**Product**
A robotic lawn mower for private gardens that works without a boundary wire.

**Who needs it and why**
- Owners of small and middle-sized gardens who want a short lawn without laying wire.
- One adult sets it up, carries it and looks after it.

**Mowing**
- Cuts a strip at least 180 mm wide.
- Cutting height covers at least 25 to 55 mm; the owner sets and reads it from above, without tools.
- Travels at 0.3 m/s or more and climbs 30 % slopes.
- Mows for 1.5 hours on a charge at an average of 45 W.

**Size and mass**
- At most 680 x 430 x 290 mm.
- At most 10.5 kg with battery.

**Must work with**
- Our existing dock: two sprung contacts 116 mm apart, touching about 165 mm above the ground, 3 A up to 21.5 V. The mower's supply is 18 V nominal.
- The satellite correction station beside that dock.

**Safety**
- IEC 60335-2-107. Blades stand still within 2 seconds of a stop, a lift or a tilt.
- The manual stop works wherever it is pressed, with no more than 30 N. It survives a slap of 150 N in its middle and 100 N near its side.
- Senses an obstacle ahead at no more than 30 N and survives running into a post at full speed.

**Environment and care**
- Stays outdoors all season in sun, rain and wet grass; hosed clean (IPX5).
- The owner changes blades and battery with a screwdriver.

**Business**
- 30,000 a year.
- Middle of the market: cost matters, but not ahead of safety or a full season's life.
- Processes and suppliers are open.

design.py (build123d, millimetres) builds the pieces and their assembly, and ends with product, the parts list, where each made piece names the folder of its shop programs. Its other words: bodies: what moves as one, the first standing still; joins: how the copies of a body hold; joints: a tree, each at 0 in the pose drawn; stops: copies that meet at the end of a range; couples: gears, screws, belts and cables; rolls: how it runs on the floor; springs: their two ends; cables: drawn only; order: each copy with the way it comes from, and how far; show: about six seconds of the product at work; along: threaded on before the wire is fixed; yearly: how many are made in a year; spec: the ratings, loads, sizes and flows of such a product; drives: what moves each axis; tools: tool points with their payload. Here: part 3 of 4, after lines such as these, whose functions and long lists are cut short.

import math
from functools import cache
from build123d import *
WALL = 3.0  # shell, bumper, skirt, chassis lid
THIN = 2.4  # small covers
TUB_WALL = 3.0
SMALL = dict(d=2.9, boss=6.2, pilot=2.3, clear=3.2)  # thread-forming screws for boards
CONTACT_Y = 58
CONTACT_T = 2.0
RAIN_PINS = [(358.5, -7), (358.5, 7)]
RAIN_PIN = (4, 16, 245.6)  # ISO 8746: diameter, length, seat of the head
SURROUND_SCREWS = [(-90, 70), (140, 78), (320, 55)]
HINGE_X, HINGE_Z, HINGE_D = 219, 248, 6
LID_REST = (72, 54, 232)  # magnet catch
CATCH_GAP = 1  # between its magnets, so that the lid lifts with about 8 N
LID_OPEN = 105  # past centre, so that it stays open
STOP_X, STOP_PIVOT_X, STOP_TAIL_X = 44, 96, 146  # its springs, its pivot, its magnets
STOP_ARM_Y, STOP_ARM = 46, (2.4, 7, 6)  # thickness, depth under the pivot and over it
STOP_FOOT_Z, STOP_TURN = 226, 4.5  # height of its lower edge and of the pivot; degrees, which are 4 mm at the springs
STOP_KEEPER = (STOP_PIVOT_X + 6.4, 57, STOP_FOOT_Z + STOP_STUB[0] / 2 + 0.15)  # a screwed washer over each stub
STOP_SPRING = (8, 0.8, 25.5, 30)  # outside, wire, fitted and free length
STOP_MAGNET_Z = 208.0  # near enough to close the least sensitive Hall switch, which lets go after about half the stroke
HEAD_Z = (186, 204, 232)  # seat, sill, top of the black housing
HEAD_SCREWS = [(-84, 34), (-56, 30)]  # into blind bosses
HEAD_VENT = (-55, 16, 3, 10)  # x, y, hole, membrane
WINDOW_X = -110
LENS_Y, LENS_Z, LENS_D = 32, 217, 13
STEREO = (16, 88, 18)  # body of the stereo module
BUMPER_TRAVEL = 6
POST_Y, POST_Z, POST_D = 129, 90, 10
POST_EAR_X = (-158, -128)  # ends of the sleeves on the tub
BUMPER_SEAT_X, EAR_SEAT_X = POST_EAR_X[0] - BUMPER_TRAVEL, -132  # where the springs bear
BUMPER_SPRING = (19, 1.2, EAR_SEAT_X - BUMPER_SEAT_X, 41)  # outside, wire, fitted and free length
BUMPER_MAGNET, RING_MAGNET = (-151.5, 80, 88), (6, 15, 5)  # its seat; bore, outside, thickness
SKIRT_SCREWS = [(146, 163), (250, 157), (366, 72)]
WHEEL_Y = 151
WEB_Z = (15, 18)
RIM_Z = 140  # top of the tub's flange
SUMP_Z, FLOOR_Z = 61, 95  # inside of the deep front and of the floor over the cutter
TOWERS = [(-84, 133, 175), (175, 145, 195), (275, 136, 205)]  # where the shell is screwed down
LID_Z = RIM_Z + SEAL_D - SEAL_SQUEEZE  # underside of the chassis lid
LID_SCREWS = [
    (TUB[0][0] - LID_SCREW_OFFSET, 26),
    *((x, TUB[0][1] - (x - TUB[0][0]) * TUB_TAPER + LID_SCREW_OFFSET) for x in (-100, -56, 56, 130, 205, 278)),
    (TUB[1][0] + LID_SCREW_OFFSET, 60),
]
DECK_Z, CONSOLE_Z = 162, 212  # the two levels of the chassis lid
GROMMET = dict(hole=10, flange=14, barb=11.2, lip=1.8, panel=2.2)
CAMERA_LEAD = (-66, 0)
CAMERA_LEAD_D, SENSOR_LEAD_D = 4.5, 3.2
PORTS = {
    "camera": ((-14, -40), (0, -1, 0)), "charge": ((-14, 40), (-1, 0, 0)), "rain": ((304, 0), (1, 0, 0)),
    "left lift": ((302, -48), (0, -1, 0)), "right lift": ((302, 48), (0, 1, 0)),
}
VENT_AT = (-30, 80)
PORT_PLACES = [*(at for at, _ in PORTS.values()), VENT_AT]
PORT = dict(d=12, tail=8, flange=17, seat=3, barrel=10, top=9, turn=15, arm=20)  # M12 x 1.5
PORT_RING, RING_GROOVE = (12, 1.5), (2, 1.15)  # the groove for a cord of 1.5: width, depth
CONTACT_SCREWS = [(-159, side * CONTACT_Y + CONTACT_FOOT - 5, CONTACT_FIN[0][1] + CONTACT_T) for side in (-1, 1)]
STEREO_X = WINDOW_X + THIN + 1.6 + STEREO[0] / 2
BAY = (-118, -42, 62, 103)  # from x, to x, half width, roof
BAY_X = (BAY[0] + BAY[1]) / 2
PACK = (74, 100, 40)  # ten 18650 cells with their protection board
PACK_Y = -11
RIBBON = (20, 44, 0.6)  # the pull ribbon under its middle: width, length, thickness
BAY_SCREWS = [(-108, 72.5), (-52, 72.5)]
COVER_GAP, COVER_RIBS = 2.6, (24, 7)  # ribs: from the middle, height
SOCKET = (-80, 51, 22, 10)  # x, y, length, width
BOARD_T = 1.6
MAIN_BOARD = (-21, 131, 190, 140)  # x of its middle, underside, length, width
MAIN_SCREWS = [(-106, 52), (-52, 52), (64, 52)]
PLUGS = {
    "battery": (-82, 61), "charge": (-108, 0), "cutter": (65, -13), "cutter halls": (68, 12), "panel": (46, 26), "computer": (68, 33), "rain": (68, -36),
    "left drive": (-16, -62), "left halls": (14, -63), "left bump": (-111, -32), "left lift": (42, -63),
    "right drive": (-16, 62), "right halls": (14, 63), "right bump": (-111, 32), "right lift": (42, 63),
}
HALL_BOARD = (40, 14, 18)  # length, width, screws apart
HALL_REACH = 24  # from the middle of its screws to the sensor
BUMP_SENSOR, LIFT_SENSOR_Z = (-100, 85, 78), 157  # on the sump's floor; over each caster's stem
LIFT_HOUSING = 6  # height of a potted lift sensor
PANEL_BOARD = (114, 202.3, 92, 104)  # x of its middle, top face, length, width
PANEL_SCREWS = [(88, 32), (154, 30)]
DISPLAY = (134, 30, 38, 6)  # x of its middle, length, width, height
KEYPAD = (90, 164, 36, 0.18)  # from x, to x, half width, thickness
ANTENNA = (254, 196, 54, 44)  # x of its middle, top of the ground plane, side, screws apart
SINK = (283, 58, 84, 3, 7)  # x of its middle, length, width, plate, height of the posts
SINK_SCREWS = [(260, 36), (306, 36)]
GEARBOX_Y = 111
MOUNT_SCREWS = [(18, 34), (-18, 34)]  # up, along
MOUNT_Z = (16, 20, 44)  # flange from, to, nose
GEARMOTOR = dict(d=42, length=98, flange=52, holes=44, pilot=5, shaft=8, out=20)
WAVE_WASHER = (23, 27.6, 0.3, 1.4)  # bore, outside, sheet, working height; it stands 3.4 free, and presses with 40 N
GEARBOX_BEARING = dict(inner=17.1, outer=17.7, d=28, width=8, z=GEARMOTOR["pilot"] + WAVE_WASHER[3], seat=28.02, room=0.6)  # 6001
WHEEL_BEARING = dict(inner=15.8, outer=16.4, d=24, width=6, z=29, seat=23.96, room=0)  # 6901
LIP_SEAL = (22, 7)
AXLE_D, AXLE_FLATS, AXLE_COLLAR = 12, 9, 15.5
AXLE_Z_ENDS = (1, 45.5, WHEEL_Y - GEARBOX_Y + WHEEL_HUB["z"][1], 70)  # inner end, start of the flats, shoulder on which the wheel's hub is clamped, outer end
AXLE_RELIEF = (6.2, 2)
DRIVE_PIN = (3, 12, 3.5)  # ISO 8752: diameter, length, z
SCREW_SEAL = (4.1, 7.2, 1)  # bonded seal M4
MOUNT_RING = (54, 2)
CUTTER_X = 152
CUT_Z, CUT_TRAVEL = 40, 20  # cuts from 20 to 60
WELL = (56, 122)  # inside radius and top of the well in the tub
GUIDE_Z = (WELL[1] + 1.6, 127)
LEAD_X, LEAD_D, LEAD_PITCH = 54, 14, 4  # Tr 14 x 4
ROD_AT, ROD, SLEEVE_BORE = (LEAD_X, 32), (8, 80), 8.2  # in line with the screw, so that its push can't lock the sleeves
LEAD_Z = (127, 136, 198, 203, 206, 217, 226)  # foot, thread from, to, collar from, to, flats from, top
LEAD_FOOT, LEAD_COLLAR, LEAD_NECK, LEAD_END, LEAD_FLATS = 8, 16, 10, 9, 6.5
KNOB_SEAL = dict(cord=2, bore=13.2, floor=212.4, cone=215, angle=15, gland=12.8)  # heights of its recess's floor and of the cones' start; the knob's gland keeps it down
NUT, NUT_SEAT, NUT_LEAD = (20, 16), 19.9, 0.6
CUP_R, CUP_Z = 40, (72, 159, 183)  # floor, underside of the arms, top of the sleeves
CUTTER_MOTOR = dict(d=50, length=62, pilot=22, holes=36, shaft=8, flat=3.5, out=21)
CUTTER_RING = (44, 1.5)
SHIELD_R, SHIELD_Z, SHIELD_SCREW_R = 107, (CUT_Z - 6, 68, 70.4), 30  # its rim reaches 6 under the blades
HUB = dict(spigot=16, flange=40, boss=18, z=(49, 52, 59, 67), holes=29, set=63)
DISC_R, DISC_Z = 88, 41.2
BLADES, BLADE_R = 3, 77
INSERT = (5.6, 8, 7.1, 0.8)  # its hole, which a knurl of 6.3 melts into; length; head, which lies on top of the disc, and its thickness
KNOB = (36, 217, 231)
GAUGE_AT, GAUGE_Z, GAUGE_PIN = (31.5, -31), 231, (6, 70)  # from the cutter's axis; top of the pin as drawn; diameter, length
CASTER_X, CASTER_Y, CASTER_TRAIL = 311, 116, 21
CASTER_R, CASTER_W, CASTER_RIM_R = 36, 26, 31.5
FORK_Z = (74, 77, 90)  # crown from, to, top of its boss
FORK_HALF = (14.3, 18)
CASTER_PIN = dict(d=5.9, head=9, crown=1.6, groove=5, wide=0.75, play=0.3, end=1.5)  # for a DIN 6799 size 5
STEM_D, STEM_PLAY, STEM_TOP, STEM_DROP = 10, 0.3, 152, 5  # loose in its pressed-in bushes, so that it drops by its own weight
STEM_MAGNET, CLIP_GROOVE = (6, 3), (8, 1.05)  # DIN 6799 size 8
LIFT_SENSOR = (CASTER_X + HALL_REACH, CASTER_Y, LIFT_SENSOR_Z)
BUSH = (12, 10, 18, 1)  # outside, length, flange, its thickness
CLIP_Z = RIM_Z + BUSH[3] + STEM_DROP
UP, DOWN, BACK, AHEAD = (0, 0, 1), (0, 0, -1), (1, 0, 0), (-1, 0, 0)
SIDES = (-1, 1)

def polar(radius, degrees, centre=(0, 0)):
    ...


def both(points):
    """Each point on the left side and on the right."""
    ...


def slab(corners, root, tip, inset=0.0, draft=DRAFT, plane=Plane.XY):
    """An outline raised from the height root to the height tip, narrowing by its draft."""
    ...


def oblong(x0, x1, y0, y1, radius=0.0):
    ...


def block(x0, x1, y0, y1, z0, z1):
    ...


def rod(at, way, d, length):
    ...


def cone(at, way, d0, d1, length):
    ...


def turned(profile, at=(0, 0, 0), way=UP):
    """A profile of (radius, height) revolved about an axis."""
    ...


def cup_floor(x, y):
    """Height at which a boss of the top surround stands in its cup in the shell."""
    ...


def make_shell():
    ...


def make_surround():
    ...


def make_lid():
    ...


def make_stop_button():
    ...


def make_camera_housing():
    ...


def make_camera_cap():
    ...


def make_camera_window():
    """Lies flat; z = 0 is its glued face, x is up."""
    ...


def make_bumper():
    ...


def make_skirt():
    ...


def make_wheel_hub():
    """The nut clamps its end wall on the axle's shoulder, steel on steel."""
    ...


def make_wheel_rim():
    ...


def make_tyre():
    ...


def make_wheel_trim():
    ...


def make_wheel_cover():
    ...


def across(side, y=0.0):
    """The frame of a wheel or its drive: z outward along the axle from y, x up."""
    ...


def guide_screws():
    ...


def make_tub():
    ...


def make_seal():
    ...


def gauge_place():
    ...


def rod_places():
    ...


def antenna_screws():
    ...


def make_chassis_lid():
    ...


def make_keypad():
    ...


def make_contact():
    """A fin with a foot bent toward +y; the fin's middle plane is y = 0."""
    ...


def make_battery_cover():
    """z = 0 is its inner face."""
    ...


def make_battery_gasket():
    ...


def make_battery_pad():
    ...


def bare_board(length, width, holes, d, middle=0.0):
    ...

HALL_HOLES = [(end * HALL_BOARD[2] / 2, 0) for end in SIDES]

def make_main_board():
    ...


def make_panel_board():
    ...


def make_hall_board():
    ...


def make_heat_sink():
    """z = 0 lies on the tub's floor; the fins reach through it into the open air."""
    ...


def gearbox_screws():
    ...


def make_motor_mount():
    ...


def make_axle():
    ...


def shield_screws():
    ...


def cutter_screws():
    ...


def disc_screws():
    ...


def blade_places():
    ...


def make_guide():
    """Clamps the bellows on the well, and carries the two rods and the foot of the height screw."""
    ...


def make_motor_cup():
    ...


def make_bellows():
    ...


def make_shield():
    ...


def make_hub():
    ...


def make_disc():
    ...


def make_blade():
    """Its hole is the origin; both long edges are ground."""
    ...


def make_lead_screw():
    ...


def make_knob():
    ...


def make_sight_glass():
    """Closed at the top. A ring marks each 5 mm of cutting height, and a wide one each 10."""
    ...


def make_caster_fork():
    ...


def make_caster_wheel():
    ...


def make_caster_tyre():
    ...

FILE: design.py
def stem_profile():
    """(radius, z) round the stem, with the pocket for its magnet."""
    r, pocket, floor = (STEM_D - STEM_PLAY) / 2, STEM_MAGNET[0] / 2 + 0.05, STEM_TOP - STEM_MAGNET[1]
    return [(0, FORK_Z[0]), (r - 0.5, FORK_Z[0]), (r, FORK_Z[0] + 0.5), (r, STEM_TOP - 0.5), (r - 0.5, STEM_TOP), (pocket, STEM_TOP), (pocket, floor), (0, floor)]


@cache
def make_caster_stem():
    groove, wide = CLIP_GROOVE
    with BuildPart() as stem:
        add(turned(stem_profile()))
        add(turned([(groove / 2, CLIP_Z), (STEM_D, CLIP_Z), (STEM_D, CLIP_Z + wide), (groove / 2, CLIP_Z + wide)]), mode=Mode.SUBTRACT)
    return stem.part


def caster_axle_profile():
    """(radius, z) round the axle; z = 0 is the middle of the fork, and the head lies toward +z."""
    r, head, seat = CASTER_PIN["d"] / 2, CASTER_PIN["head"] / 2, FORK_HALF[1]
    tip, top = caster_axle_groove()[0] - CASTER_PIN["end"], seat + CASTER_PIN["crown"]
    return [(0, tip), (r - 0.5, tip), (r, tip + 0.5), (r, seat), (head, seat), (head, top - 0.5), (head - 0.5, top), (0, top)]


def caster_axle_groove():
    near = -FORK_HALF[1] - CASTER_PIN["play"]
    return near - CASTER_PIN["wide"], near


@cache
def make_caster_axle():
    (low, high), r = caster_axle_groove(), CASTER_PIN["groove"] / 2
    with BuildPart() as axle:
        add(turned(caster_axle_profile()))
        add(turned([(r, low), (2 * r, low), (2 * r, high), (r, high)]), mode=Mode.SUBTRACT)
    return axle.part


# ================================================================ bought parts
def revolved(profile):
    with BuildPart() as part:
        add(turned(profile))
    return part.part


def make_ring(bore_d, outside, height):
    return revolved([(bore_d / 2, 0), (outside / 2, 0), (outside / 2, height), (bore_d / 2, height)])


def make_bearing_rings(bearing):
    return make_ring(AXLE_D, bearing["inner"], bearing["width"]), make_ring(bearing["outer"], bearing["d"], bearing["width"])


def make_pin(d, length, chamfer_by=0.2):
    r = d / 2
    return revolved([(0, 0), (r - chamfer_by, 0), (r, chamfer_by), (r, length - chamfer_by), (r - chamfer_by, length), (0, length)])


@cache
def make_pan_screw(d, length, tapping=True):
    """A cross-recessed pan head screw: thread-forming, or ISO 7045."""
    r, head_r, high = d / 2, d * (0.95 if tapping else 1), d * (0.83 if tapping else 0.775)
    tip = [(0.1 * d, -length), (r, 0.8 * d - length)] if tapping else [(r - 0.45, -length), (r, 0.48 - length)]
    with BuildPart() as screw:
        add(turned([(0, -length), *tip, (r, 0), (head_r, 0), (head_r, high * 0.56), (head_r * 0.65, high), (0, high)]))
        with Locations((0, 0, high)):
            Box(d, d / 5, high, rotation=(0, 0, 0), mode=Mode.SUBTRACT)
            Box(d / 5, d, high, mode=Mode.SUBTRACT)
    return screw.part


@cache
def make_socket_screw(d, length, head=True):
    """ISO 4762, or without a head ISO 4026."""
    r, top = d / 2, d * head
    with BuildPart() as screw:
        add(turned([(0, -length), (r - 0.45, -length), (r, 0.48 - length), (r, 0), *([(0.875 * d, 0), (0.875 * d, d - 0.4), (0.875 * d - 0.4, d)] * head), (0, top)]))
        with BuildSketch(Plane.XY.offset(top)):
            RegularPolygon(d * (0.375 if head else 0.25), 6, major_radius=False)
        extrude(amount=-r, mode=Mode.SUBTRACT)
    return screw.part


def make_lock_nut():
    """ISO 7040 M8."""
    with BuildPart() as nut:
        with BuildSketch():
            RegularPolygon(6.5, 6, major_radius=False)
        extrude(amount=6.8)
        add(cone((0, 0, 6.8), UP, 12.2, 10.4, 2.4))
        Hole(4)
    return nut.part


def make_e_clip(groove, outside, thick):
    """DIN 6799."""
    with BuildPart() as clip:
        with BuildSketch():
            Circle(outside / 2)
            Circle(groove / 2, mode=Mode.SUBTRACT)
            Polygon((0, -0.425 * groove), (outside, -0.47 * groove), (outside, 0.47 * groove), (0, 0.425 * groove), align=None, mode=Mode.SUBTRACT)
        extrude(amount=thick)
    return clip.part


def make_spring_pin():
    """ISO 8752, as it sits in its hole."""
    d, length, _ = DRIVE_PIN
    with BuildPart() as pin:
        add(make_pin(d, length, 0.3))
        Hole(d / 2 - 0.6)
        add(block(-0.18, 0.18, 0, d, 0, length), mode=Mode.SUBTRACT)
    return pin.part


def make_wave_washer():
    """Three waves, drawn at its working height."""
    bore_d, outside, sheet, high = WAVE_WASHER
    wave = (high - sheet) / 2
    rims = [Edge.make_spline([(*polar(d / 2, a), wave * (1 + math.cos(math.radians(3 * a)))) for a in range(0, 360, 10)], periodic=True) for d in (bore_d, outside)]
    with BuildPart() as washer:
        extrude(Face.make_surface_from_curves(*rims), amount=sheet, dir=UP)
    return washer.part


def make_insert():
    """Its knurl is drawn as the hole that it has melted into; z = 0 is its lower end."""
    d, length, head_d, thick = INSERT
    return revolved([(2, 0), (d / 2, 0), (d / 2, length), (head_d / 2, length), (head_d / 2, length + thick), (2, length + thick)])


def make_lift_sensor():
    """The sensor lies at its tip, toward -x; its lead leaves the other end."""
    length, width, _ = HALL_BOARD
    tip = -HALL_REACH - 3
    with BuildPart() as sensor:
        add(slab(oblong(tip, tip + length + 2, -width / 2, width / 2, 3), 0, LIFT_HOUSING))
        add([rod((*p, 0), UP, SMALL["clear"], LIFT_HOUSING) for p in HALL_HOLES], mode=Mode.SUBTRACT)
    return sensor.part

def make_vent_patch():
    return make_pin(HEAD_VENT[3], 0.3, 0.05)


def make_rain_pin():
    """ISO 8746, without the three ridges that bite into its hole."""
    r, length = RAIN_PIN[0] / 2, RAIN_PIN[1]
    with BuildPart() as pin:
        with BuildSketch(Plane.XZ):
            with BuildLine():
                TangentArc((0, 1.2 * r), (1.75 * r, 0), tangent=(1, 0))
                Polyline((1.75 * r, 0), (r, 0), (r, 1.2 - length), (0.76 * r, -length), (0, -length), (0, 1.2 * r))
            make_face()
        revolve(axis=Axis.Z)
    return pin.part


def make_o_ring(bore_d, cord):
    with BuildPart() as ring:
        Torus((bore_d + cord) / 2, cord / 2)
    return ring.part


def make_lip_seal():
    """Its air side is z = 0."""
    r, out, w = AXLE_D / 2, LIP_SEAL[0] / 2, LIP_SEAL[1]
    return revolved([(out - 0.35, 0), (out, 0.7), (out, w - 0.7), (out - 0.35, w), (out - 1.3, w), (out - 1.4, 2), (r + 2.1, 2), (r + 2.4, w - 0.4), (r + 1.6, w - 0.4), (r, 5), (r + 1.4, 2), (r + 1.5, 0)])


def make_bush():
    outside, length, flange, thick = BUSH
    return revolved([(STEM_D / 2, thick), (flange / 2, thick), (flange / 2, 0), (outside / 2, 0), (outside / 2, thick - length + 0.8), (outside / 2 - 0.45, thick - length), (STEM_D / 2, thick - length)])


def make_grommet(lead):
    """Pushed in from above, its cone first; z = 0 is the middle of the panel. Its bore is drawn stretched onto the lead."""
    hole, flange, barb, half = (GROMMET[size] / 2 for size in ("hole", "flange", "barb", "panel"))
    r, top = lead / 2, half + GROMMET["lip"]
    return revolved([(r, top), (flange - 0.8, top), (flange, half + 0.6), (flange, half), (hole, half), (hole, -half), (barb, -half), (hole - 0.8, -top), (r, -top)])


def make_height_nut():
    inner, outer, height = LEAD_D / 2, NUT[0] / 2, NUT[1]
    return revolved([(inner, 0), (outer, 0), (outer, height - 1), (outer - 1, height), (inner, height)])


def make_port(*above):
    """A threaded bush with an O-ring's groove under its flange, and what stands above it; z = 0 lies on the panel."""
    r, flange, tail, seat = PORT["d"] / 2, PORT["flange"] / 2, -PORT["tail"], PORT["seat"]
    groove = sum(PORT_RING) / 2 + RING_GROOVE[0] / 2 + 0.2
    return revolved([(0, tail), (r - 0.8, tail), (r, tail + 0.8), (r, RING_GROOVE[1]), (groove, RING_GROOVE[1]), (groove, 0), (flange, 0), (flange, seat), *above])


def make_vent():
    return make_port((7.5, PORT["seat"]), (7.5, 6), (6.5, 7), (0, 7))


def make_lead_socket():
    r = PORT["barrel"] / 2
    return make_port((r, PORT["seat"]), (r, PORT["top"] - 0.5), (r - 0.5, PORT["top"]), (0, PORT["top"]))


def make_lead_plug():
    """Angled, its lead toward +x; its ring screws onto the socket."""
    seat, turn = PORT["seat"], PORT["turn"]
    with BuildPart() as plug:
        add([rod((0, 0, seat), UP, 14, PORT["top"] + 1 - seat), rod((0, 0, seat), UP, 11, turn + 5 - seat), rod((0, 0, turn), BACK, 9, PORT["arm"])])
        add(rod((0, 0, seat), UP, PORT["barrel"], PORT["top"] + 0.2 - seat), mode=Mode.SUBTRACT)
    return plug.part


def make_panel_nut():
    with BuildPart() as nut:
        with BuildSketch():
            RegularPolygon(7.5, 6, major_radius=False)
            Circle(PORT["d"] / 2, mode=Mode.SUBTRACT)
        extrude(amount=2.8)
    return nut.part


def make_blade_screw():
    """z = 0 is its shoulder, which bears on the insert; the blade hangs on the head."""
    gap = DISC_Z - CUT_Z
    with BuildPart() as screw:
        add(turned([(0, -7), (1.55, -7), (2, -6.5), (2, 0), (2.75, 0), (2.75, gap), (5, gap), (5, gap + 1), (3.5, gap + 2.2), (0, gap + 2.2)]))
        with Locations((0, 0, gap + 2.2)):
            Box(4.4, 0.9, 3, mode=Mode.SUBTRACT)
            Box(0.9, 4.4, 3, mode=Mode.SUBTRACT)
    return screw.part


def make_gearmotor():
    """The case: a Hall board's cap, the motor, three planetary stages, the flange and its pilot. Its face is z = 0."""
    r, back, flange, spigot = GEARMOTOR["d"] / 2, -GEARMOTOR["length"], GEARMOTOR["flange"] / 2, GEARBOX_BEARING["d"] / 2 - 0.05
    with BuildPart() as case:
        add(turned([(0, back), (r - 2, back), (r - 1, back + 1), (r - 1, back + 10), (r - 0.4, back + 10), (r - 0.4, -46), (r, -46), (r, -7), (flange, -7), (flange, 0), (spigot, 0), (spigot, GEARMOTOR["pilot"]), (10, GEARMOTOR["pilot"]), (10, 0), (4.05, 0), (4.05, -12), (0, -12)]))
        add([rod((*p, 0), DOWN, 4, 7) for p in gearbox_screws()], mode=Mode.SUBTRACT)
    return case.part


def make_gearmotor_shaft():
    with BuildPart() as shaft:
        add(turned([(0, -12), (4, -12), (4, GEARMOTOR["out"] - 0.5), (3.5, GEARMOTOR["out"]), (0, GEARMOTOR["out"])]))
        add(rod((-GEARMOTOR["shaft"], 0, DRIVE_PIN[2]), BACK, DRIVE_PIN[0], 2 * GEARMOTOR["shaft"]), mode=Mode.SUBTRACT)
    return shaft.part


def make_cutter_motor():
    """The stator in its case, with two 608 bearings and a shaft seal. Its face is z = 0 and its shaft points down."""
    r, top, pilot_r = CUTTER_MOTOR["d"] / 2, CUTTER_MOTOR["length"], CUTTER_MOTOR["pilot"] / 2
    with BuildPart() as case:
        add(turned([(4.05, -3), (pilot_r, -3), (pilot_r, 0), (r, 0), (r, top - 6), (r - 2, top - 4), (13, top - 4), (12, top), (0, top), (0, top - 6), (4.05, top - 6), (4.05, top - 14), (13, top - 14), (13, 10), (4.05, 10)]))
        add([rod((*p, 0), UP, 4, 8) for p in cutter_screws()], mode=Mode.SUBTRACT)
    return case.part


def make_cutter_rotor():
    top, out = CUTTER_MOTOR["length"], CUTTER_MOTOR["out"]
    with BuildPart() as rotor:
        add(turned([(0, 10 - out), (2, 10 - out), (2, -out), (3.6, -out), (4, 0.4 - out), (4, 10.1), (12.5, 10.1), (12.5, top - 14.1), (4, top - 14.1), (4, top - 6.1), (0, top - 6.1)]))
        add(block(CUTTER_MOTOR["flat"], 5, -5, 5, -out, -6), mode=Mode.SUBTRACT)
    return rotor.part


def make_battery():
    with BuildPart() as pack:
        Box(*PACK, align=(Align.CENTER, Align.CENTER, Align.MAX))
        fillet(pack.edges(), 5)
        with Locations((0, 0, -PACK[2])):
            Box(*RIBBON, align=(Align.CENTER, Align.CENTER, Align.MAX))
    return pack.part


def make_battery_socket():
    """z = 0 is the underside of the bay's roof."""
    length, width = SOCKET[2:]
    with BuildPart() as socket:
        add(block(-length / 2, length / 2, -width / 2, width / 2, 0, 9))
        for side in SIDES:  # two latches hold it over the roof
            add(slab([(side * (length / 2 + out), z) for out, z in ((0, TUB_WALL + 0.2), (0.7, TUB_WALL + 0.2), (0, 8))], -2.5, 2.5, draft=0, plane=Plane.XZ))
            add(block(side * (length / 2 - 2.2), side * (length / 2 - 1), -width / 2, width / 2, 0, 9), mode=Mode.SUBTRACT)
        add(block(-length / 2 - 2, length / 2 + 2, -width / 2 - 2, width / 2 + 2, -2, 0))
        add(slab(oblong(-length / 2 + 1, length / 2 - 1, -width / 2 + 0.5, width / 2 - 0.5, 2), -2, -14, draft=0))
    return socket.part


def make_stereo_module():
    """Two lenses on an aluminium bar; the origin is the middle of the bar."""
    depth, width, height = STEREO
    with BuildPart() as module:
        Box(depth, width, height)
        chamfer(module.edges().filter_by(Axis.Z), 3)
        lens = [(0, -1), (LENS_D / 2, -1), (LENS_D / 2, 3.6), (4.6, 3.6), (4, 2.6), (2, 3.2), (0, 3.4)]
        add([turned(lens, (-depth / 2, side * LENS_Y, 0), AHEAD) for side in SIDES])
        add([rod((0, side * 16, -height), UP, SMALL["clear"], 2 * height) for side in SIDES], mode=Mode.SUBTRACT)
    return module.part


def make_computer():
    """The vision and RTK module; z = 0 is its board's underside, where the processor sits."""
    x, length, width = SINK[:3]
    with BuildPart() as module:
        add(bare_board(length, width, [(px - x, py) for px, py in both(SINK_SCREWS)], SMALL["clear"]))
        add([block(-12, 12, -12, 12, -3, 0), block(-18, 4, -28, -10, BOARD_T, 4.4), block(-18, 0, 8, 26, BOARD_T, 4), block(10, 24, -8, 8, BOARD_T, 3.2)])
        add([block(-28, -22, y - 7, y + 7, BOARD_T, 7) for y in (-20, 0)])
    return module.part


def make_antenna():
    """z = 0 is the top of its ground plane."""
    _, _, side, _ = ANTENNA
    with BuildPart() as antenna:
        add(bare_board(side, side, [(x - ANTENNA[0], y) for x, y in antenna_screws()], SMALL["clear"]).moved(Location((0, 0, -BOARD_T))))
        add([slab(oblong(-18, 18, -18, 18, 4), 0, 6, draft=0), slab(oblong(-13, 13, -13, 13, 3), 6, 10, draft=0), block(-12, 12, -12, 12, -BOARD_T - 3, -BOARD_T)])
    return antenna.part


def make_slab(length, width, height):
    with BuildPart() as part:
        Box(length, width, height, align=(Align.CENTER, Align.CENTER, Align.MIN))
    return part.part


def make_terminal():
    """A crimped ring terminal; its barrel points to +x."""
    with BuildPart() as terminal:
        add([rod((0, 0, 0), UP, 6, 0.8), block(0, 5, -1.6, 1.6, 0, 0.8), block(4.5, 8, -1.6, 1.6, 0, 2.6)])
        Hole(SMALL["clear"] / 2)
    return terminal.part


def make_bumper_spring():
    return make_ring(BUMPER_SPRING[0] - 2 * BUMPER_SPRING[1], BUMPER_SPRING[0], BUMPER_SPRING[2])


def make_stop_spring():
    return make_ring(STOP_SPRING[0] - 2 * STOP_SPRING[1], STOP_SPRING[0], STOP_SPRING[2])


# ================================================================ where the pieces stand
def facing(at, way, x_dir=None):
    """A place whose z points along way."""
    return Plane(at, x_dir=x_dir, z_dir=way).location


def driven(at, way):
    """The place of a screw whose head bears at a point and whose shank points along way."""
    return facing(at, -Vector(way))


HERE = Location()
CUTTER = Location((CUTTER_X, 0, 0))
LEAD = Location((CUTTER_X + LEAD_X, 0, 0))
WHEELS = [across(side, WHEEL_Y).location for side in SIDES]
DRIVES = [across(side, GEARBOX_Y).location for side in SIDES]
CASTERS = [Location((CASTER_X, side * CASTER_Y, 0)) for side in SIDES]
CASTER_WHEELS = [place * facing((CASTER_TRAIL, 0, CASTER_R), (0, 1, 0)) for place in CASTERS]
CASTER_AXLES = [place * facing((CASTER_TRAIL, 0, CASTER_R), (0, side, 0), UP) for place, side in zip(CASTERS, SIDES)]
MAGNET_PLACES = [facing(at, BACK) for at in both([BUMPER_MAGNET])]
BLADE_PLACES = [CUTTER * Location((*p, CUT_Z), 360 * k / BLADES) for k, p in enumerate(blade_places())]
COVER_FACE_Z = SUMP_Z - TUB_WALL - COVER_GAP
HALL_PLACES, LIFT_PLACES = ([Location(at) for at in both([sensor])] for sensor in (BUMP_SENSOR, LIFT_SENSOR))
PLUG_Z = MAIN_BOARD[1] + BOARD_T + 9

if __name__ == "__main__":
    gearbox_bearing, wheel_bearing = make_bearing_rings(GEARBOX_BEARING), make_bearing_rings(WHEEL_BEARING)
    gearmotor, gearmotor_shaft, lip_seal, mount_ring = make_gearmotor(), make_gearmotor_shaft(), make_lip_seal(), make_o_ring(*MOUNT_RING)
    wheel_washer, wheel_nut, bush, clip = make_ring(8.4, 16, 1.6), make_lock_nut(), make_bush(), make_e_clip(CLIP_GROOVE[0], 16, 1)
    small_magnet, ring_magnet, magnet_washer, terminal = make_pin(*STEM_MAGNET), make_ring(*RING_MAGNET), make_ring(5.3, 10, 1), make_terminal()
    guide_rod, axle_clip, rain_pin = make_pin(*ROD, 0.8), make_e_clip(CASTER_PIN["groove"], 11, 0.7), make_rain_pin()
    drive_pin, screw_seal, wave_washer, lift_sensor = make_spring_pin(), make_ring(*SCREW_SEAL), make_wave_washer(), make_lift_sensor()
    lead_socket, lead_plug, port_ring, port_nut = make_lead_socket(), make_lead_plug(), make_o_ring(*PORT_RING), make_panel_nut()
    blade_screw, insert, large_washer = make_blade_screw(), make_insert(), make_ring(5.3, 15, 1)
    bumper_spring, stop_spring = make_bumper_spring(), make_stop_spring()
    assembly = Compound(children=[
        HERE * make_tub(),  # Tub-1
        HERE * make_seal(),  # Perimeter seal-1
        HERE * make_chassis_lid(),  # Chassis lid-1
        *[driven((x, y, LID_Z + WALL), DOWN) * make_pan_screw(4.2, 13) for x, y in both(LID_SCREWS)],  # Chassis screw
        HERE * make_shell(),  # Shell-1
        *[driven((x, y, z - 2.75), UP) * make_pan_screw(4.2, 13) for x, y, z in both(TOWERS)],  # Shell screw
        HERE * make_surround(),  # Top surround-1
        *[driven((x, y, cup_floor(x, y) - WALL), UP) * make_pan_screw(4.2, 13) for x, y in both(SURROUND_SCREWS)],  # Surround screw
        HERE * make_lid(),  # Top lid-1
        *[Location((LID_REST[0], side * LID_REST[1], LID_REST[2])) * small_magnet for side in SIDES],  # Lid magnet
        *[Location((LID_REST[0], side * LID_REST[1], LID_REST[2] - CATCH_GAP - STEM_MAGNET[1])) * small_magnet for side in SIDES],  # Catch magnet
        HERE * make_stop_button(),  # Stop button-1
        *[Location((STOP_TAIL_X, side * STOP_ARM_Y, STOP_MAGNET_Z)) * small_magnet for side in SIDES],  # Stop magnet
        *[Location(at) * large_washer for at in both([STOP_KEEPER])],  # Keeper washer
        *[driven((x, y, z + 1), DOWN) * make_pan_screw(4.8, 16) for x, y, z in both([STOP_KEEPER])],  # Keeper screw
        *[Location((STOP_X, side * STOP_ARM_Y, CONSOLE_Z)) * stop_spring for side in SIDES],  # Stop spring
        HERE * make_camera_housing(),  # Camera housing-1
        HERE * make_camera_cap(),  # Camera cap-1
        facing((WINDOW_X, 0, HEAD_Z[1] + 1.3), AHEAD, UP) * make_camera_window(),  # Camera window-1
        Location((STEREO_X, 0, LENS_Z)) * make_stereo_module(),  # Stereo module-1
        *[driven((STEREO_X, side * 16, LENS_Z - STEREO[2] / 2), UP) * make_pan_screw(2.9, 25) for side in SIDES],  # Module screw
        *[driven((x, y, HEAD_Z[0] - THIN), UP) * make_pan_screw(2.9, 13) for x, y in both(HEAD_SCREWS)],  # Camera screw
        Location((*HEAD_VENT[:2], HEAD_Z[0] + THIN)) * make_vent_patch(),  # Camera vent-1
        Location((*CAMERA_LEAD, HEAD_Z[0] + WALL / 2)) * make_grommet(CAMERA_LEAD_D),  # Camera grommet-1
        *[Location((0, side * CONTACT_Y, 0)) * make_contact() for side in SIDES],  # Charging contact
        *[facing((x, y, z - CONTACT_T), DOWN, (0, 1, 0)) * terminal for x, y, z in CONTACT_SCREWS],  # Ring terminal
        *[driven((x, y, z - CONTACT_T - 0.8), UP) * make_pan_screw(2.9, 9.5) for x, y, z in CONTACT_SCREWS],  # Contact screw
        *[Location((x, y, RAIN_PIN[2])) * rain_pin for x, y in RAIN_PINS],  # Rain pin
        HERE * make_bumper(),  # Bumper-1
        *[facing((BUMPER_SEAT_X, side * POST_Y, POST_Z), BACK) * bumper_spring for side in SIDES],  # Bumper spring
        *[facing((POST_EAR_X[1], side * POST_Y, POST_Z), BACK) * large_washer for side in SIDES],  # Bumper washer
        *[driven((POST_EAR_X[1] + 1, side * POST_Y, POST_Z), AHEAD) * make_pan_screw(4.8, 16) for side in SIDES],  # Bumper screw
        *[place * ring_magnet for place in MAGNET_PLACES],  # Bumper magnet
        *[place * Location((0, 0, RING_MAGNET[2])) * magnet_washer for place in MAGNET_PLACES],  # Magnet washer
        *[place * Location((0, 0, RING_MAGNET[2] + 1)) * make_pan_screw(4.8, 16) for place in MAGNET_PLACES],  # Magnet screw
        HERE * make_skirt(),  # Rear skirt-1
        *[driven((x, y, RIM_Z), DOWN) * make_pan_screw(4.2, 13) for x, y in both(SKIRT_SCREWS)],  # Skirt screw
        *[place * gearmotor for place in DRIVES],  # Gearmotor
        *[place * gearmotor_shaft for place in DRIVES],  # Gearmotor shaft
        *[place * make_motor_mount() for place in DRIVES],  # Motor mount
        *[place * make_axle() for place in DRIVES],  # Axle
        *[place * facing((-DRIVE_PIN[1] / 2, 0, DRIVE_PIN[2]), BACK, UP) * drive_pin for place in DRIVES],  # Drive pin
        *[place * Location((0, 0, GEARMOTOR["pilot"])) * wave_washer for place in DRIVES],  # Wave washer
        *[place * Location((0, 0, GEARBOX_BEARING["z"])) * gearbox_bearing[0] for place in DRIVES],  # Gearbox bearing inner ring
        *[place * Location((0, 0, GEARBOX_BEARING["z"])) * gearbox_bearing[1] for place in DRIVES],  # Gearbox bearing outer ring
        *[place * Location((0, 0, WHEEL_BEARING["z"])) * wheel_bearing[0] for place in DRIVES],  # Wheel bearing inner ring
        *[place * Location((0, 0, WHEEL_BEARING["z"])) * wheel_bearing[1] for place in DRIVES],  # Wheel bearing outer ring
        *[place * facing((0, 0, MOUNT_Z[2]), DOWN) * lip_seal for place in DRIVES],  # Lip seal
        *[place * Location((0, 0, MOUNT_Z[0] + 0.75)) * mount_ring for place in DRIVES],  # Mount O-ring
        *[place * Location((*p, MOUNT_Z[1])) * screw_seal for place in DRIVES for p in gearbox_screws()],  # Screw seal
        *[place * Location((*p, MOUNT_Z[1] + SCREW_SEAL[2])) * make_socket_screw(4, 25) for place in DRIVES for p in gearbox_screws()],  # Gearbox screw
        *[place * Location((*p, MOUNT_Z[1])) * make_pan_screw(4.2, 16) for place in DRIVES for p in both(MOUNT_SCREWS)],  # Mount screw
        *[place * make_wheel_hub() for place in WHEELS],  # Wheel hub
        *[place * make_wheel_rim() for place in WHEELS],  # Wheel rim
        *[place * make_tyre() for place in WHEELS],  # Tyre
        *[place * make_wheel_trim() for place in WHEELS],  # Wheel trim
        *[place * make_wheel_cover() for place in WHEELS],  # Wheel cover
        *[place * Location((0, 0, WEB_Z[1])) * wheel_washer for place in WHEELS],  # Wheel washer
        *[place * Location((0, 0, WEB_Z[1] + 1.6)) * wheel_nut for place in WHEELS],  # Wheel nut
        CUTTER * make_bellows(),  # Bellows-1
        CUTTER * make_guide(),  # Cutter guide-1
        *[driven((x, y, GUIDE_Z[1]), DOWN) * make_pan_screw(4.2, 16) for x, y in guide_screws()],  # Guide screw
        *[Location((x, y, GUIDE_Z[1])) * guide_rod for x, y in rod_places()],  # Guide rod
        LEAD * make_lead_screw(),  # Height screw-1
        LEAD * Location((0, 0, CUP_Z[1])) * make_height_nut(),  # Height nut-1
        LEAD * Location((0, 0, KNOB_SEAL["floor"] + KNOB_SEAL["cord"] / 2)) * make_o_ring(LEAD_NECK, KNOB_SEAL["cord"]),  # Knob O-ring-1
        LEAD * make_knob(),  # Height knob-1
        LEAD * Location((0, 0, LEAD_Z[6] + 2.5)) * make_pan_screw(2.9, 13),  # Knob screw-1
        CUTTER * make_motor_cup(),  # Motor cup-1
        Location((*gauge_place(), GAUGE_Z - GAUGE_PIN[1])) * make_pin(*GAUGE_PIN, 0.6),  # Gauge pin-1
        Location((*gauge_place(), 0)) * make_sight_glass(),  # Sight glass-1
        CUTTER * Location((0, 0, CUP_Z[0] + 3 - RING_GROOVE[1] / 2)) * make_o_ring(*CUTTER_RING),  # Cutter O-ring-1
        CUTTER * Location((0, 0, CUP_Z[0] + 3)) * make_cutter_motor(),  # Cutter motor-1
        CUTTER * Location((0, 0, CUP_Z[0] + 3)) * make_cutter_rotor(),  # Cutter rotor-1
        *[CUTTER * driven((*p, CUP_Z[0]), UP) * make_pan_screw(4, 10, False) for p in cutter_screws()],  # Cutter motor screw
        CUTTER * make_shield(),  # Blade shield-1
        *[CUTTER * driven((*p, SHIELD_Z[1]), UP) * make_pan_screw(3.5, 13) for p in shield_screws()],  # Shield screw
        CUTTER * make_hub(),  # Disc hub-1
        CUTTER * driven((CUTTER_MOTOR["flat"] + 5, 0, HUB["set"]), AHEAD) * make_socket_screw(4, 5, False),  # Hub set screw-1
        CUTTER * driven((0, 0, HUB["z"][0]), UP) * make_pan_screw(4, 12, False),  # Hub screw-1
        CUTTER * make_disc(),  # Cutting disc-1
        *[CUTTER * driven((*p, HUB["z"][0]), UP) * make_pan_screw(4, 10, False) for p in disc_screws()],  # Disc screw
        *[CUTTER * Location((*p, DISC_Z)) * insert for p in blade_places()],  # Blade insert
        *[place * make_blade() for place in BLADE_PLACES],  # Blade
        *[CUTTER * driven((*p, DISC_Z), UP) * blade_screw for p in blade_places()],  # Blade screw
        *[place * make_caster_fork() for place in CASTERS],  # Caster fork
        *[place * make_caster_stem() for place in CASTERS],  # Caster stem
        *[place * make_caster_wheel() for place in CASTER_WHEELS],  # Caster wheel
        *[place * make_caster_tyre() for place in CASTER_WHEELS],  # Caster tyre
        *[place * make_caster_axle() for place in CASTER_AXLES],  # Caster axle
        *[place * Location((0, 0, caster_axle_groove()[0])) * axle_clip for place in CASTER_AXLES],  # Axle clip
        *[place * facing((0, 0, FORK_Z[2] + BUSH[3]), DOWN) * bush for place in CASTERS],  # Lower bush
        *[place * Location((0, 0, RIM_Z)) * bush for place in CASTERS],  # Upper bush
        *[place * Location((0, 0, CLIP_Z)) * clip for place in CASTERS],  # Stem clip
        *[place * Location((0, 0, STEM_TOP - STEM_MAGNET[1])) * small_magnet for place in CASTERS],  # Lift magnet
        Location((BAY_X, PACK_Y, BAY[3])) * make_battery(),  # Battery pack-1
        Location((*SOCKET[:2], BAY[3])) * make_battery_socket(),  # Battery connector-1
        Location((0, 0, COVER_FACE_Z)) * make_battery_cover(),  # Battery cover-1
        Location((BAY_X, 0, COVER_FACE_Z)) * make_battery_gasket(),  # Battery gasket-1
        Location((BAY_X, PACK_Y, COVER_FACE_Z)) * make_battery_pad(),  # Battery pad-1
        *[driven((x, y, COVER_FACE_Z - WALL), UP) * make_pan_screw(4.2, 16) for x, y in both(BAY_SCREWS)],  # Battery cover screw
        Location((MAIN_BOARD[0], 0, MAIN_BOARD[1])) * make_main_board(),  # Main board-1
        *[driven((x, y, MAIN_BOARD[1] + BOARD_T), DOWN) * make_pan_screw(3.5, 9.5) for x, y in both(MAIN_SCREWS)],  # Main board screw
        *[place * make_hall_board() for place in HALL_PLACES],  # Hall board
        *[place * Location((*p, BOARD_T)) * make_pan_screw(2.9, 9.5) for place in HALL_PLACES for p in HALL_HOLES],  # Hall board screw
        *[place * lift_sensor for place in LIFT_PLACES],  # Lift sensor
        *[place * Location((*p, LIFT_HOUSING)) * make_pan_screw(2.9, 13) for place in LIFT_PLACES for p in HALL_HOLES],  # Lift sensor screw
        Location((PANEL_BOARD[0], 0, PANEL_BOARD[1] - BOARD_T)) * make_panel_board(),  # Panel board-1
        *[driven((x, y, PANEL_BOARD[1] - BOARD_T), UP) * make_pan_screw(2.9, 9.5) for x, y in both(PANEL_SCREWS)],  # Panel screw
        Location((DISPLAY[0], 0, PANEL_BOARD[1])) * make_slab(*DISPLAY[1:]),  # Display-1
        Location((sum(KEYPAD[:2]) / 2, 0, CONSOLE_Z)) * make_keypad(),  # Keypad film-1
        Location((ANTENNA[0], 0, ANTENNA[1])) * make_antenna(),  # RTK antenna-1
        *[driven((x, y, ANTENNA[1] - BOARD_T), UP) * make_pan_screw(2.9, 9.5) for x, y in antenna_screws()],  # Antenna screw
        Location((SINK[0], 0, FLOOR_Z)) * make_heat_sink(),  # Heat sink-1
        Location((SINK[0], 0, FLOOR_Z + SINK[3])) * make_slab(24, 24, 1.2),  # Thermal pad-1
        Location((SINK[0], 0, FLOOR_Z + SINK[4])) * make_computer(),  # Vision computer-1
        *[driven((x, y, FLOOR_Z + SINK[4] + BOARD_T), DOWN) * make_pan_screw(2.9, 16) for x, y in both(SINK_SCREWS)],  # Computer screw
        *[Location((*at, DECK_Z)) * lead_socket for at, _ in PORTS.values()],  # Lead socket
        *[facing((*at, DECK_Z), UP, way) * lead_plug for at, way in PORTS.values()],  # Lead plug
        *[Location((*at, DECK_Z + RING_GROOVE[1] / 2)) * port_ring for at in PORT_PLACES],  # Port O-ring
        *[facing((*at, DECK_Z - WALL), DOWN) * port_nut for at in PORT_PLACES],  # Port nut
        Location((*VENT_AT, DECK_Z)) * make_vent(),  # Breather vent-1
    ])


# ================================================================ the product
GREY, BLACK, DARK = "#8b8d90 plastic", "#222223 plastic", "#2e2f31 plastic"
NAMES = ("left", "right")


def made(folder, material, finish, **more):
    return {"folder": folder, "material": material, "finish": finish, **more}


def unit(name, material, finish, grams, **more):
    return {"bought": name, "material": material, "finish": finish, "grams": grams, **more}


def thread(male, d, pitch, start, end):
    return {"male": male, "d": d, "pitch": pitch, "from": list(start), "to": list(end)}


def copies(name, count, first=1):
    return [f"{name}-{k}" for k in range(first, first + count)]


def put(what, way=None, travel=30, **more):
    step = {"put": [what] if isinstance(what, str) else list(what), **more}
    return {**step, "from": list(way), "travel": travel} if way else step


def group(name, *steps):
    return {"group": name, "steps": list(steps)}


def cable(d, finish, *points, body="chassis"):
    """Points are (place, direction), or (place, direction, body)."""
    return {"d": d, "finish": finish, "through": [[p[2] if len(p) > 2 else body, list(p[0]), list(Vector(p[1]).normalized())] for p in points]}


def plug(name, dx=0.0, dy=0.0):
    return (PLUGS[name][0] + dx, PLUGS[name][1] + dy, PLUG_Z), DOWN


def outside(port, aside=0.0):
    """Where a lead enters its angled plug on the chassis lid."""
    (x, y), way = PORTS[port]
    return (x + way[0] * PORT["arm"], y + way[1] * PORT["arm"] + aside, DECK_Z + PORT["turn"]), -Vector(way)


def inside(port, aside=0.0):
    """Where a lead leaves the back of its socket."""
    (x, y), _ = PORTS[port]
    return (x, y + aside, DECK_Z - PORT["tail"]), DOWN


GEARMOTOR_NAME = "brushless planetary gear motor 42 mm, 18 V 25 W, 100:1, 35 rpm, 2.5 N m, with Hall sensors, 8 mm shaft with a cross hole"
PORT_NAME = "sealed panel connector M12 x 1.5 with angled plug, keyed, 30 V 4 A, IP67"
PORT_THREAD = thread(True, PORT["d"], 1.5, (0, 0, -PORT["tail"]), (0, 0, 0))
PLUG_THREAD = (0, 0, PORT["seat"]), (0, 0, PORT["top"])
STAINLESS = {"finish": "stainless steel"}
CUTTER_NAME = "brushless motor 50 mm, 18 V 65 W, 3000 rpm, 0.2 N m, with Hall sensors, winding thermistor, 608 bearings and shaft seal"
TAPPING = {
    "4.2x13": ["Chassis screw", "Shell screw", "Surround screw", "Skirt screw"], "4.2x16": ["Mount screw", "Guide screw", "Battery cover screw"], "4.8x16": ["Bumper screw", "Magnet screw", "Keeper screw"],
    "3.5x13": ["Shield screw"], "3.5x9.5": ["Main board screw"], "2.9x25": ["Module screw"], "2.9x16": ["Computer screw"], "2.9x13": ["Knob screw", "Camera screw", "Lift sensor screw"],
    "2.9x9.5": ["Contact screw", "Antenna screw", "Panel screw", "Hall board screw"],
}
PIECES = {
    "Shell": made("shell", "ASA", GREY),
    "Top surround": made("top_surround", "ASA", DARK),
    "Top lid": made("top_lid", "ASA", "#4a4b4e plastic"),
    "Stop button": made("stop_button", "ASA", "#e2353f plastic"),
    "Camera housing": made("camera_housing", "PC-ABS", "#151516 plastic"),
    "Camera cap": made("camera_cap", "ASA", GREY),
    "Camera window": made("camera_window", "PC", "clear"),
    "Charging contact": made("charging_contact", "brass C260", "nickel"),
    "Bumper": made("bumper", "PP", BLACK),
    "Rear skirt": made("rear_skirt", "PP", BLACK),
    "Wheel hub": made("wheel_hub", "sintered stainless steel", "stainless steel"),
    "Wheel rim": made("wheel_rim", "PP-GF30", BLACK),
    "Tyre": made("tyre", "TPE", "black rubber"),
    "Wheel trim": made("wheel_trim", "ASA", "#ea7238 plastic"),
    "Wheel cover": made("wheel_cover", "ASA", "#28282a plastic"),
    "Tub": made("tub", "PC-ABS", BLACK),
    "Chassis lid": made("chassis_lid", "PC-ABS", BLACK),
    "Keypad film": made("keypad_film", "PET", "clear", flexible=True),
    "Battery cover": made("battery_cover", "PA6-GF30", BLACK),
    "Battery gasket": made("battery_gasket", "foam", "black foam"),
    "Battery pad": made("battery_pad", "foam", "dark grey foam"),
    "Heat sink": made("heat_sink", "aluminium A380", "aluminium"),
    "Main board": made("main_board", "FR4", "green plastic"),
    "Panel board": made("panel_board", "FR4", "green plastic"),
    "Hall board": made("hall_board", "FR4", "green plastic"),
    "Motor mount": made("motor_mount", "PBT-GF30", DARK),  # it takes up no water, so the bearings keep their fit
    "Axle": made("axle", "stainless steel 303", "stainless steel", threads=[thread(True, 8, 1.25, (0, 0, AXLE_Z_ENDS[2] + AXLE_RELIEF[1]), (0, 0, AXLE_Z_ENDS[3]))]),
    "Bellows": made("bellows", "rubber EPDM", "black rubber"),  # 40 Shore A
    "Cutter guide": made("cutter_guide", "PA6-GF30", DARK),
    "Motor cup": made("motor_cup", "PA6-GF30", DARK),
    "Height screw": made("height_screw", "acetal (POM)", "white plastic", threads=[thread(True, LEAD_D, LEAD_PITCH, (0, 0, LEAD_Z[1]), (0, 0, LEAD_Z[2] - 2))]),
    "Height knob": made("height_knob", "ASA", "#ea7238 plastic"),
    "Sight glass": made("sight_glass", "PC", "clear"),
    "Blade shield": made("blade_shield", "PP", BLACK),
    "Disc hub": made("disc_hub", "aluminium 6061-T6", "aluminium"),
    "Cutting disc": made("cutting_disc", "PA6-GF30", BLACK),
    "Blade": made("blade", "stainless steel 420", "stainless steel"),
    "Caster fork": made("caster_fork", "PA6-GF30", BLACK),
    "Caster wheel": made("caster_wheel", "PP", DARK),
    "Caster tyre": made("caster_tyre", "TPE", "black rubber"),
    "Caster stem": made("caster_stem", "stainless steel 304", "stainless steel"),
    "Caster axle": made("caster_axle", "stainless steel 304", "stainless steel"),
    "Bumper spring": made("bumper_spring", "stainless steel 304", "stainless steel"),
    "Stop spring": made("stop_spring", "stainless steel 304", "stainless steel"),
    "Gearmotor": unit(GEARMOTOR_NAME, "steel", "steel", 690, threads=[thread(False, 4, 0.7, (*p, 0), (*p, -7)) for p in gearbox_screws()]),
    "Gearmotor shaft": unit(GEARMOTOR_NAME, "steel", "steel", 12),
    "Cutter motor": unit(CUTTER_NAME, "steel", "zinc steel", 430, threads=[thread(False, 4, 0.7, (*p, 0), (*p, 8)) for p in cutter_screws()]),
    "Cutter rotor": unit(CUTTER_NAME, "steel", "steel", 150, threads=[thread(False, 4, 0.7, (0, 0, -CUTTER_MOTOR["out"]), (0, 0, 10 - CUTTER_MOTOR["out"]))]),
    "Battery pack": unit("lithium-ion battery pack 5S2P 18650, 18 V 5 Ah, with protection board, thermistor, fuse and pull ribbon", "plastic", "#2a62c8 plastic", 640),
    "Battery connector": unit("snap-in panel connector with keyed plug, 2 + 2 poles, 15 A", "plastic", "yellow plastic", 9),
    "Stereo module": unit("stereo camera module, 64 mm baseline, 5 V 1.5 W", "aluminium", "#1b1e38 paint", 55),
    "Vision computer": unit("vision and RTK computing module with Wi-Fi and Bluetooth, 5 V 4 W", "FR4", "green plastic", 45),
    "RTK antenna": unit("active L1/L5 GNSS patch antenna on a ground plane, 3.3 V", "ceramic", "#d8cdb4 plastic", 65),
    "Display": unit("OLED display module 1.3 inch, I2C, 3.3 V", "glass", "#101418 plastic", 7),
    "Thermal pad": unit("self-adhesive thermal gap pad 24 x 24 x 1.2, 3 W/m K", "acrylic rubber", "grey rubber", 2),
    "Perimeter seal": unit("silicone O-ring cord 3.5 mm, spliced to a ring", "silicone", "white rubber", 14),
    "Lip seal": unit("rotary shaft seal 12 x 22 x 7, type A, nbr", "rubber", "black rubber", 4.1),
    "Height nut": unit("knurled brass lead screw nut Tr 14 x 4, 20 x 16", "brass", "brass", 22, threads=[thread(False, LEAD_D, LEAD_PITCH, (0, 0, 0), (0, 0, NUT[1]))]),
    "Blade screw": unit("mower blade shoulder screw M4, cross recess, stainless", "stainless steel", "stainless steel", 2, threads=[thread(True, 4, 0.7, (0, 0, 0), (0, 0, -7))]),
    **{name: unit("large washer ISO7093 M5, 15 x 1, stainless", "stainless steel", "stainless steel", 1.2) for name in ("Bumper washer", "Keeper washer")},
    "Wave washer": unit("wave spring washer for bearing 6001, 27.6 x 23 x 0.3, 40 N", "spring steel", "bright steel", 0.43, flexible=True),
    "Blade insert": unit("headed brass heat-set insert M4 x 8, knurl 6.3, for a 5.6 hole", "brass", "brass", 1.2, threads=[thread(False, 4, 0.7, (0, 0, 0), (0, 0, INSERT[1] + INSERT[3]))]),

    "Lift sensor": unit("potted linear Hall sensor in a flange housing, with its lead, 3.3 V, IP67", "plastic", "black plastic", 6),
    "Camera vent": unit("self-adhesive vent patch 10 mm, PTFE membrane, IP67", "plastic", "white plastic", 0.03),
    "Ring terminal": unit("bare ring terminal 1.5 mm2, M3", "copper", "tin", 0.5),
    "Breather vent": unit("breather vent M12 x 1.5, PTFE membrane, IP67", "plastic", "grey plastic", 2, threads=[PORT_THREAD]),
    "Lead socket": unit(PORT_NAME, "plastic", "black plastic", 4, threads=[PORT_THREAD, thread(True, PORT["barrel"], 1, *PLUG_THREAD)]),
    "Lead plug": unit(PORT_NAME, "plastic", "black plastic", 6, threads=[thread(False, PORT["barrel"], 1, *PLUG_THREAD)]),
    "Port nut": unit("thin panel nut M12x1.5, hexagon 15, 2.8 thick, brass", "brass", "nickel", 2.27, threads=[thread(False, PORT["d"], 1.5, (0, 0, 0), (0, 0, 2.8))]),
    "Bumper magnet": unit("ring magnet 15 x 6 x 5, magnetised along, neodymium, epoxy coated", "neodymium magnet", "black paint", 5.6),
    "Rain pin": unit("grooved pin 4 x 16, round head, stainless, ISO 8746", "stainless steel", "stainless steel", 2),
    "Drive pin": unit("slotted spring pin ISO 8752 3 x 12, heavy duty, 6.32 kN", "spring steel", "oiled spring steel", 0.4, flexible=True),
    "Screw seal": unit("bonded seal M4, 4.1 x 7.2 x 1, stainless ring with a nitrile lip", "stainless steel", "stainless steel", 0.2),
    **{name: unit("flanged plain bush 10 x 12 x 10, flange 18, plastic", "filled pa6 with solid lubricant", "dark grey plastic", 0.71) for name in ("Lower bush", "Upper bush")},
    "Camera grommet": unit(f"push-in sealing grommet, EPDM, for a 10 mm hole in a 3 mm panel, grips a {CAMERA_LEAD_D} mm lead", "rubber", "black rubber", 0.8),
    **{name: {"bought": "MAGNET 6x3"} for name in ("Lid magnet", "Catch magnet", "Stop magnet", "Lift magnet")},
    **{f"{name} bearing {ring} ring": {"bought": "BEARING " + size} for name, size in (("Gearbox", "6001"), ("Wheel", "6901")) for ring in ("inner", "outer")},  # 2RS, sealed on both sides
    **{name: {"bought": "TAPPING " + size, **STAINLESS} for size, names in TAPPING.items() for name in names},
    "Magnet washer": {"bought": "NYLON M5"},
    "Cutter O-ring": {"bought": "ORING 44x1.5"},
    "Port O-ring": {"bought": "ORING 12x1.5"},
    "Mount O-ring": {"bought": "ORING 54x2"},
    "Knob O-ring": {"bought": "ORING 10x2"},
    "Guide rod": {"bought": "ISO2338 8x80"},
    "Gauge pin": {"bought": "ISO2338 6x70"},
    "Stem clip": {"bought": "DIN6799 8", **STAINLESS},
    "Axle clip": {"bought": "DIN6799 5", **STAINLESS},
    "Wheel washer": {"bought": "ISO7089 M8", **STAINLESS},
    "Wheel nut": {"bought": "ISO7040 M8", **STAINLESS},
    # These five and the blade screws carry a patch of thread locker, which is not listed as a join
    "Gearbox screw": {"bought": "ISO4762 M4x25", **STAINLESS},
    "Hub set screw": {"bought": "ISO4026 M4x5", **STAINLESS},
    "Hub screw": {"bought": "ISO7045 M4x12", **STAINLESS},
    "Cutter motor screw": {"bought": "ISO7045 M4x10", **STAINLESS},
    "Disc screw": {"bought": "ISO7045 M4x10", **STAINLESS},
}

BODIES = {
    "chassis": ["Tub-1"],
    "carrier": ["Motor cup-1", "Height nut-1", "Gauge pin-1", "Cutter motor-1", "Cutter O-ring-1", "Blade shield-1", *copies("Cutter motor screw", 4), *copies("Shield screw", 4)],
    "disc": ["Cutter rotor-1", "Disc hub-1", "Hub set screw-1", "Hub screw-1", "Cutting disc-1", *copies("Disc screw", 3), *copies("Blade insert", BLADES), *copies("Blade screw", BLADES)],
    "knob": ["Height screw-1", "Height knob-1", "Knob screw-1"],
    "bumper": ["Bumper-1", *(copy for name in ("Bumper magnet", "Magnet washer", "Magnet screw", "Bumper washer", "Bumper screw") for copy in copies(name, 2))],
    "lid": ["Top lid-1", *copies("Lid magnet", 2)],
    "stop button": ["Stop button-1", *copies("Stop magnet", 2)],
    **{f"blade {k}": [f"Blade-{k}"] for k in range(1, BLADES + 1)},
}
KNOB_TURN = 360 * CUT_TRAVEL / LEAD_PITCH
JOINTS = [
    # The screw locks itself at 6 degrees of lead, and its O-ring brakes it against shaking.
    {"name": "knob", "type": "hinge", "on": "chassis", "moves": "knob", "at": [CUTTER_X + LEAD_X, 0, KNOB[1]], "axis": DOWN, "range": [-KNOB_TURN, KNOB_TURN]},
    {"name": "cutting height", "type": "slide", "on": "chassis", "moves": "carrier", "at": [*rod_places()[0], CUP_Z[1]], "axis": UP, "range": [-CUT_TRAVEL, CUT_TRAVEL]},
    {"name": "disc", "type": "hinge", "on": "carrier", "moves": "disc", "at": [CUTTER_X, 0, CUP_Z[0]], "axis": DOWN},
    *({"name": f"blade {k + 1}", "type": "hinge", "on": "disc", "moves": f"blade {k + 1}", "at": list(place.position), "axis": UP} for k, place in enumerate(BLADE_PLACES)),
    {"name": "bumper", "type": "slide", "on": "chassis", "moves": "bumper", "at": [POST_EAR_X[0], -POST_Y, POST_Z], "axis": BACK, "range": [0, BUMPER_TRAVEL]},
    {"name": "lid", "type": "hinge", "on": "chassis", "moves": "lid", "at": [HINGE_X, 0, HINGE_Z], "axis": [0, 1, 0], "range": [0, LID_OPEN], "holds_by": "hand"},  # two pairs of magnets hold it shut
    {"name": "stop button", "type": "hinge", "on": "chassis", "moves": "stop button", "at": [STOP_PIVOT_X, 0, STOP_FOOT_Z], "axis": [0, -1, 0], "range": [0, STOP_TURN]},
]
STOPS = [
    {"joint": "cutting height", "at": -CUT_TRAVEL, "between": ["Motor cup-1", "Cutter guide-1"]},
    {"joint": "cutting height", "at": CUT_TRAVEL, "between": ["Motor cup-1", "Chassis lid-1"]},
    {"joint": "bumper", "at": 0, "between": ["Bumper washer-1", "Tub-1"]},
    {"joint": "bumper", "at": BUMPER_TRAVEL, "between": ["Bumper-1", "Tub-1"]},
    {"joint": "lid", "at": 0, "between": ["Top lid-1", "Chassis lid-1"]},
    {"joint": "lid", "at": LID_OPEN, "between": ["Top lid-1", "Chassis lid-1"]},
    {"joint": "stop button", "at": 0, "between": ["Stop button-1", "Chassis lid-1"]},
    {"joint": "stop button", "at": STOP_TURN, "between": ["Stop button-1", "Chassis lid-1"]},
]
JOINS = [
    ["Camera window-1", "Camera housing-1", "glue"], ["Keypad film-1", "Chassis lid-1", "glue"], ["Sight glass-1", "Chassis lid-1", "glue"],
    ["Battery gasket-1", "Battery cover-1", "glue"], ["Battery pad-1", "Battery cover-1", "glue"], ["Heat sink-1", "Tub-1", "glue"], ["Camera cap-1", "Camera housing-1", "glue"],
    ["Display-1", "Panel board-1", "solder"], ["Height nut-1", "Motor cup-1", "press"], ["Battery connector-1", "Tub-1", "snap"],
    ["Thermal pad-1", "Heat sink-1", "glue"], ["Camera grommet-1", "Camera housing-1", "snap"], ["Camera vent-1", "Camera housing-1", "glue"], ["Gauge pin-1", "Motor cup-1", "press"],
    *([name, "Cutting disc-1", "press"] for name in copies("Blade insert", BLADES)),  # knurled, and melted in
]
SPRINGS = [{"copy": "Bellows-1", "from": ["chassis", [CUTTER_X, 0, WELL[1] + 2]], "to": ["carrier", [CUTTER_X, 0, SHIELD_Z[2]]]}]
DRIVE_STEPS, CASTER_STEPS, WHEEL_STEPS, CABLES = [], [], [], []
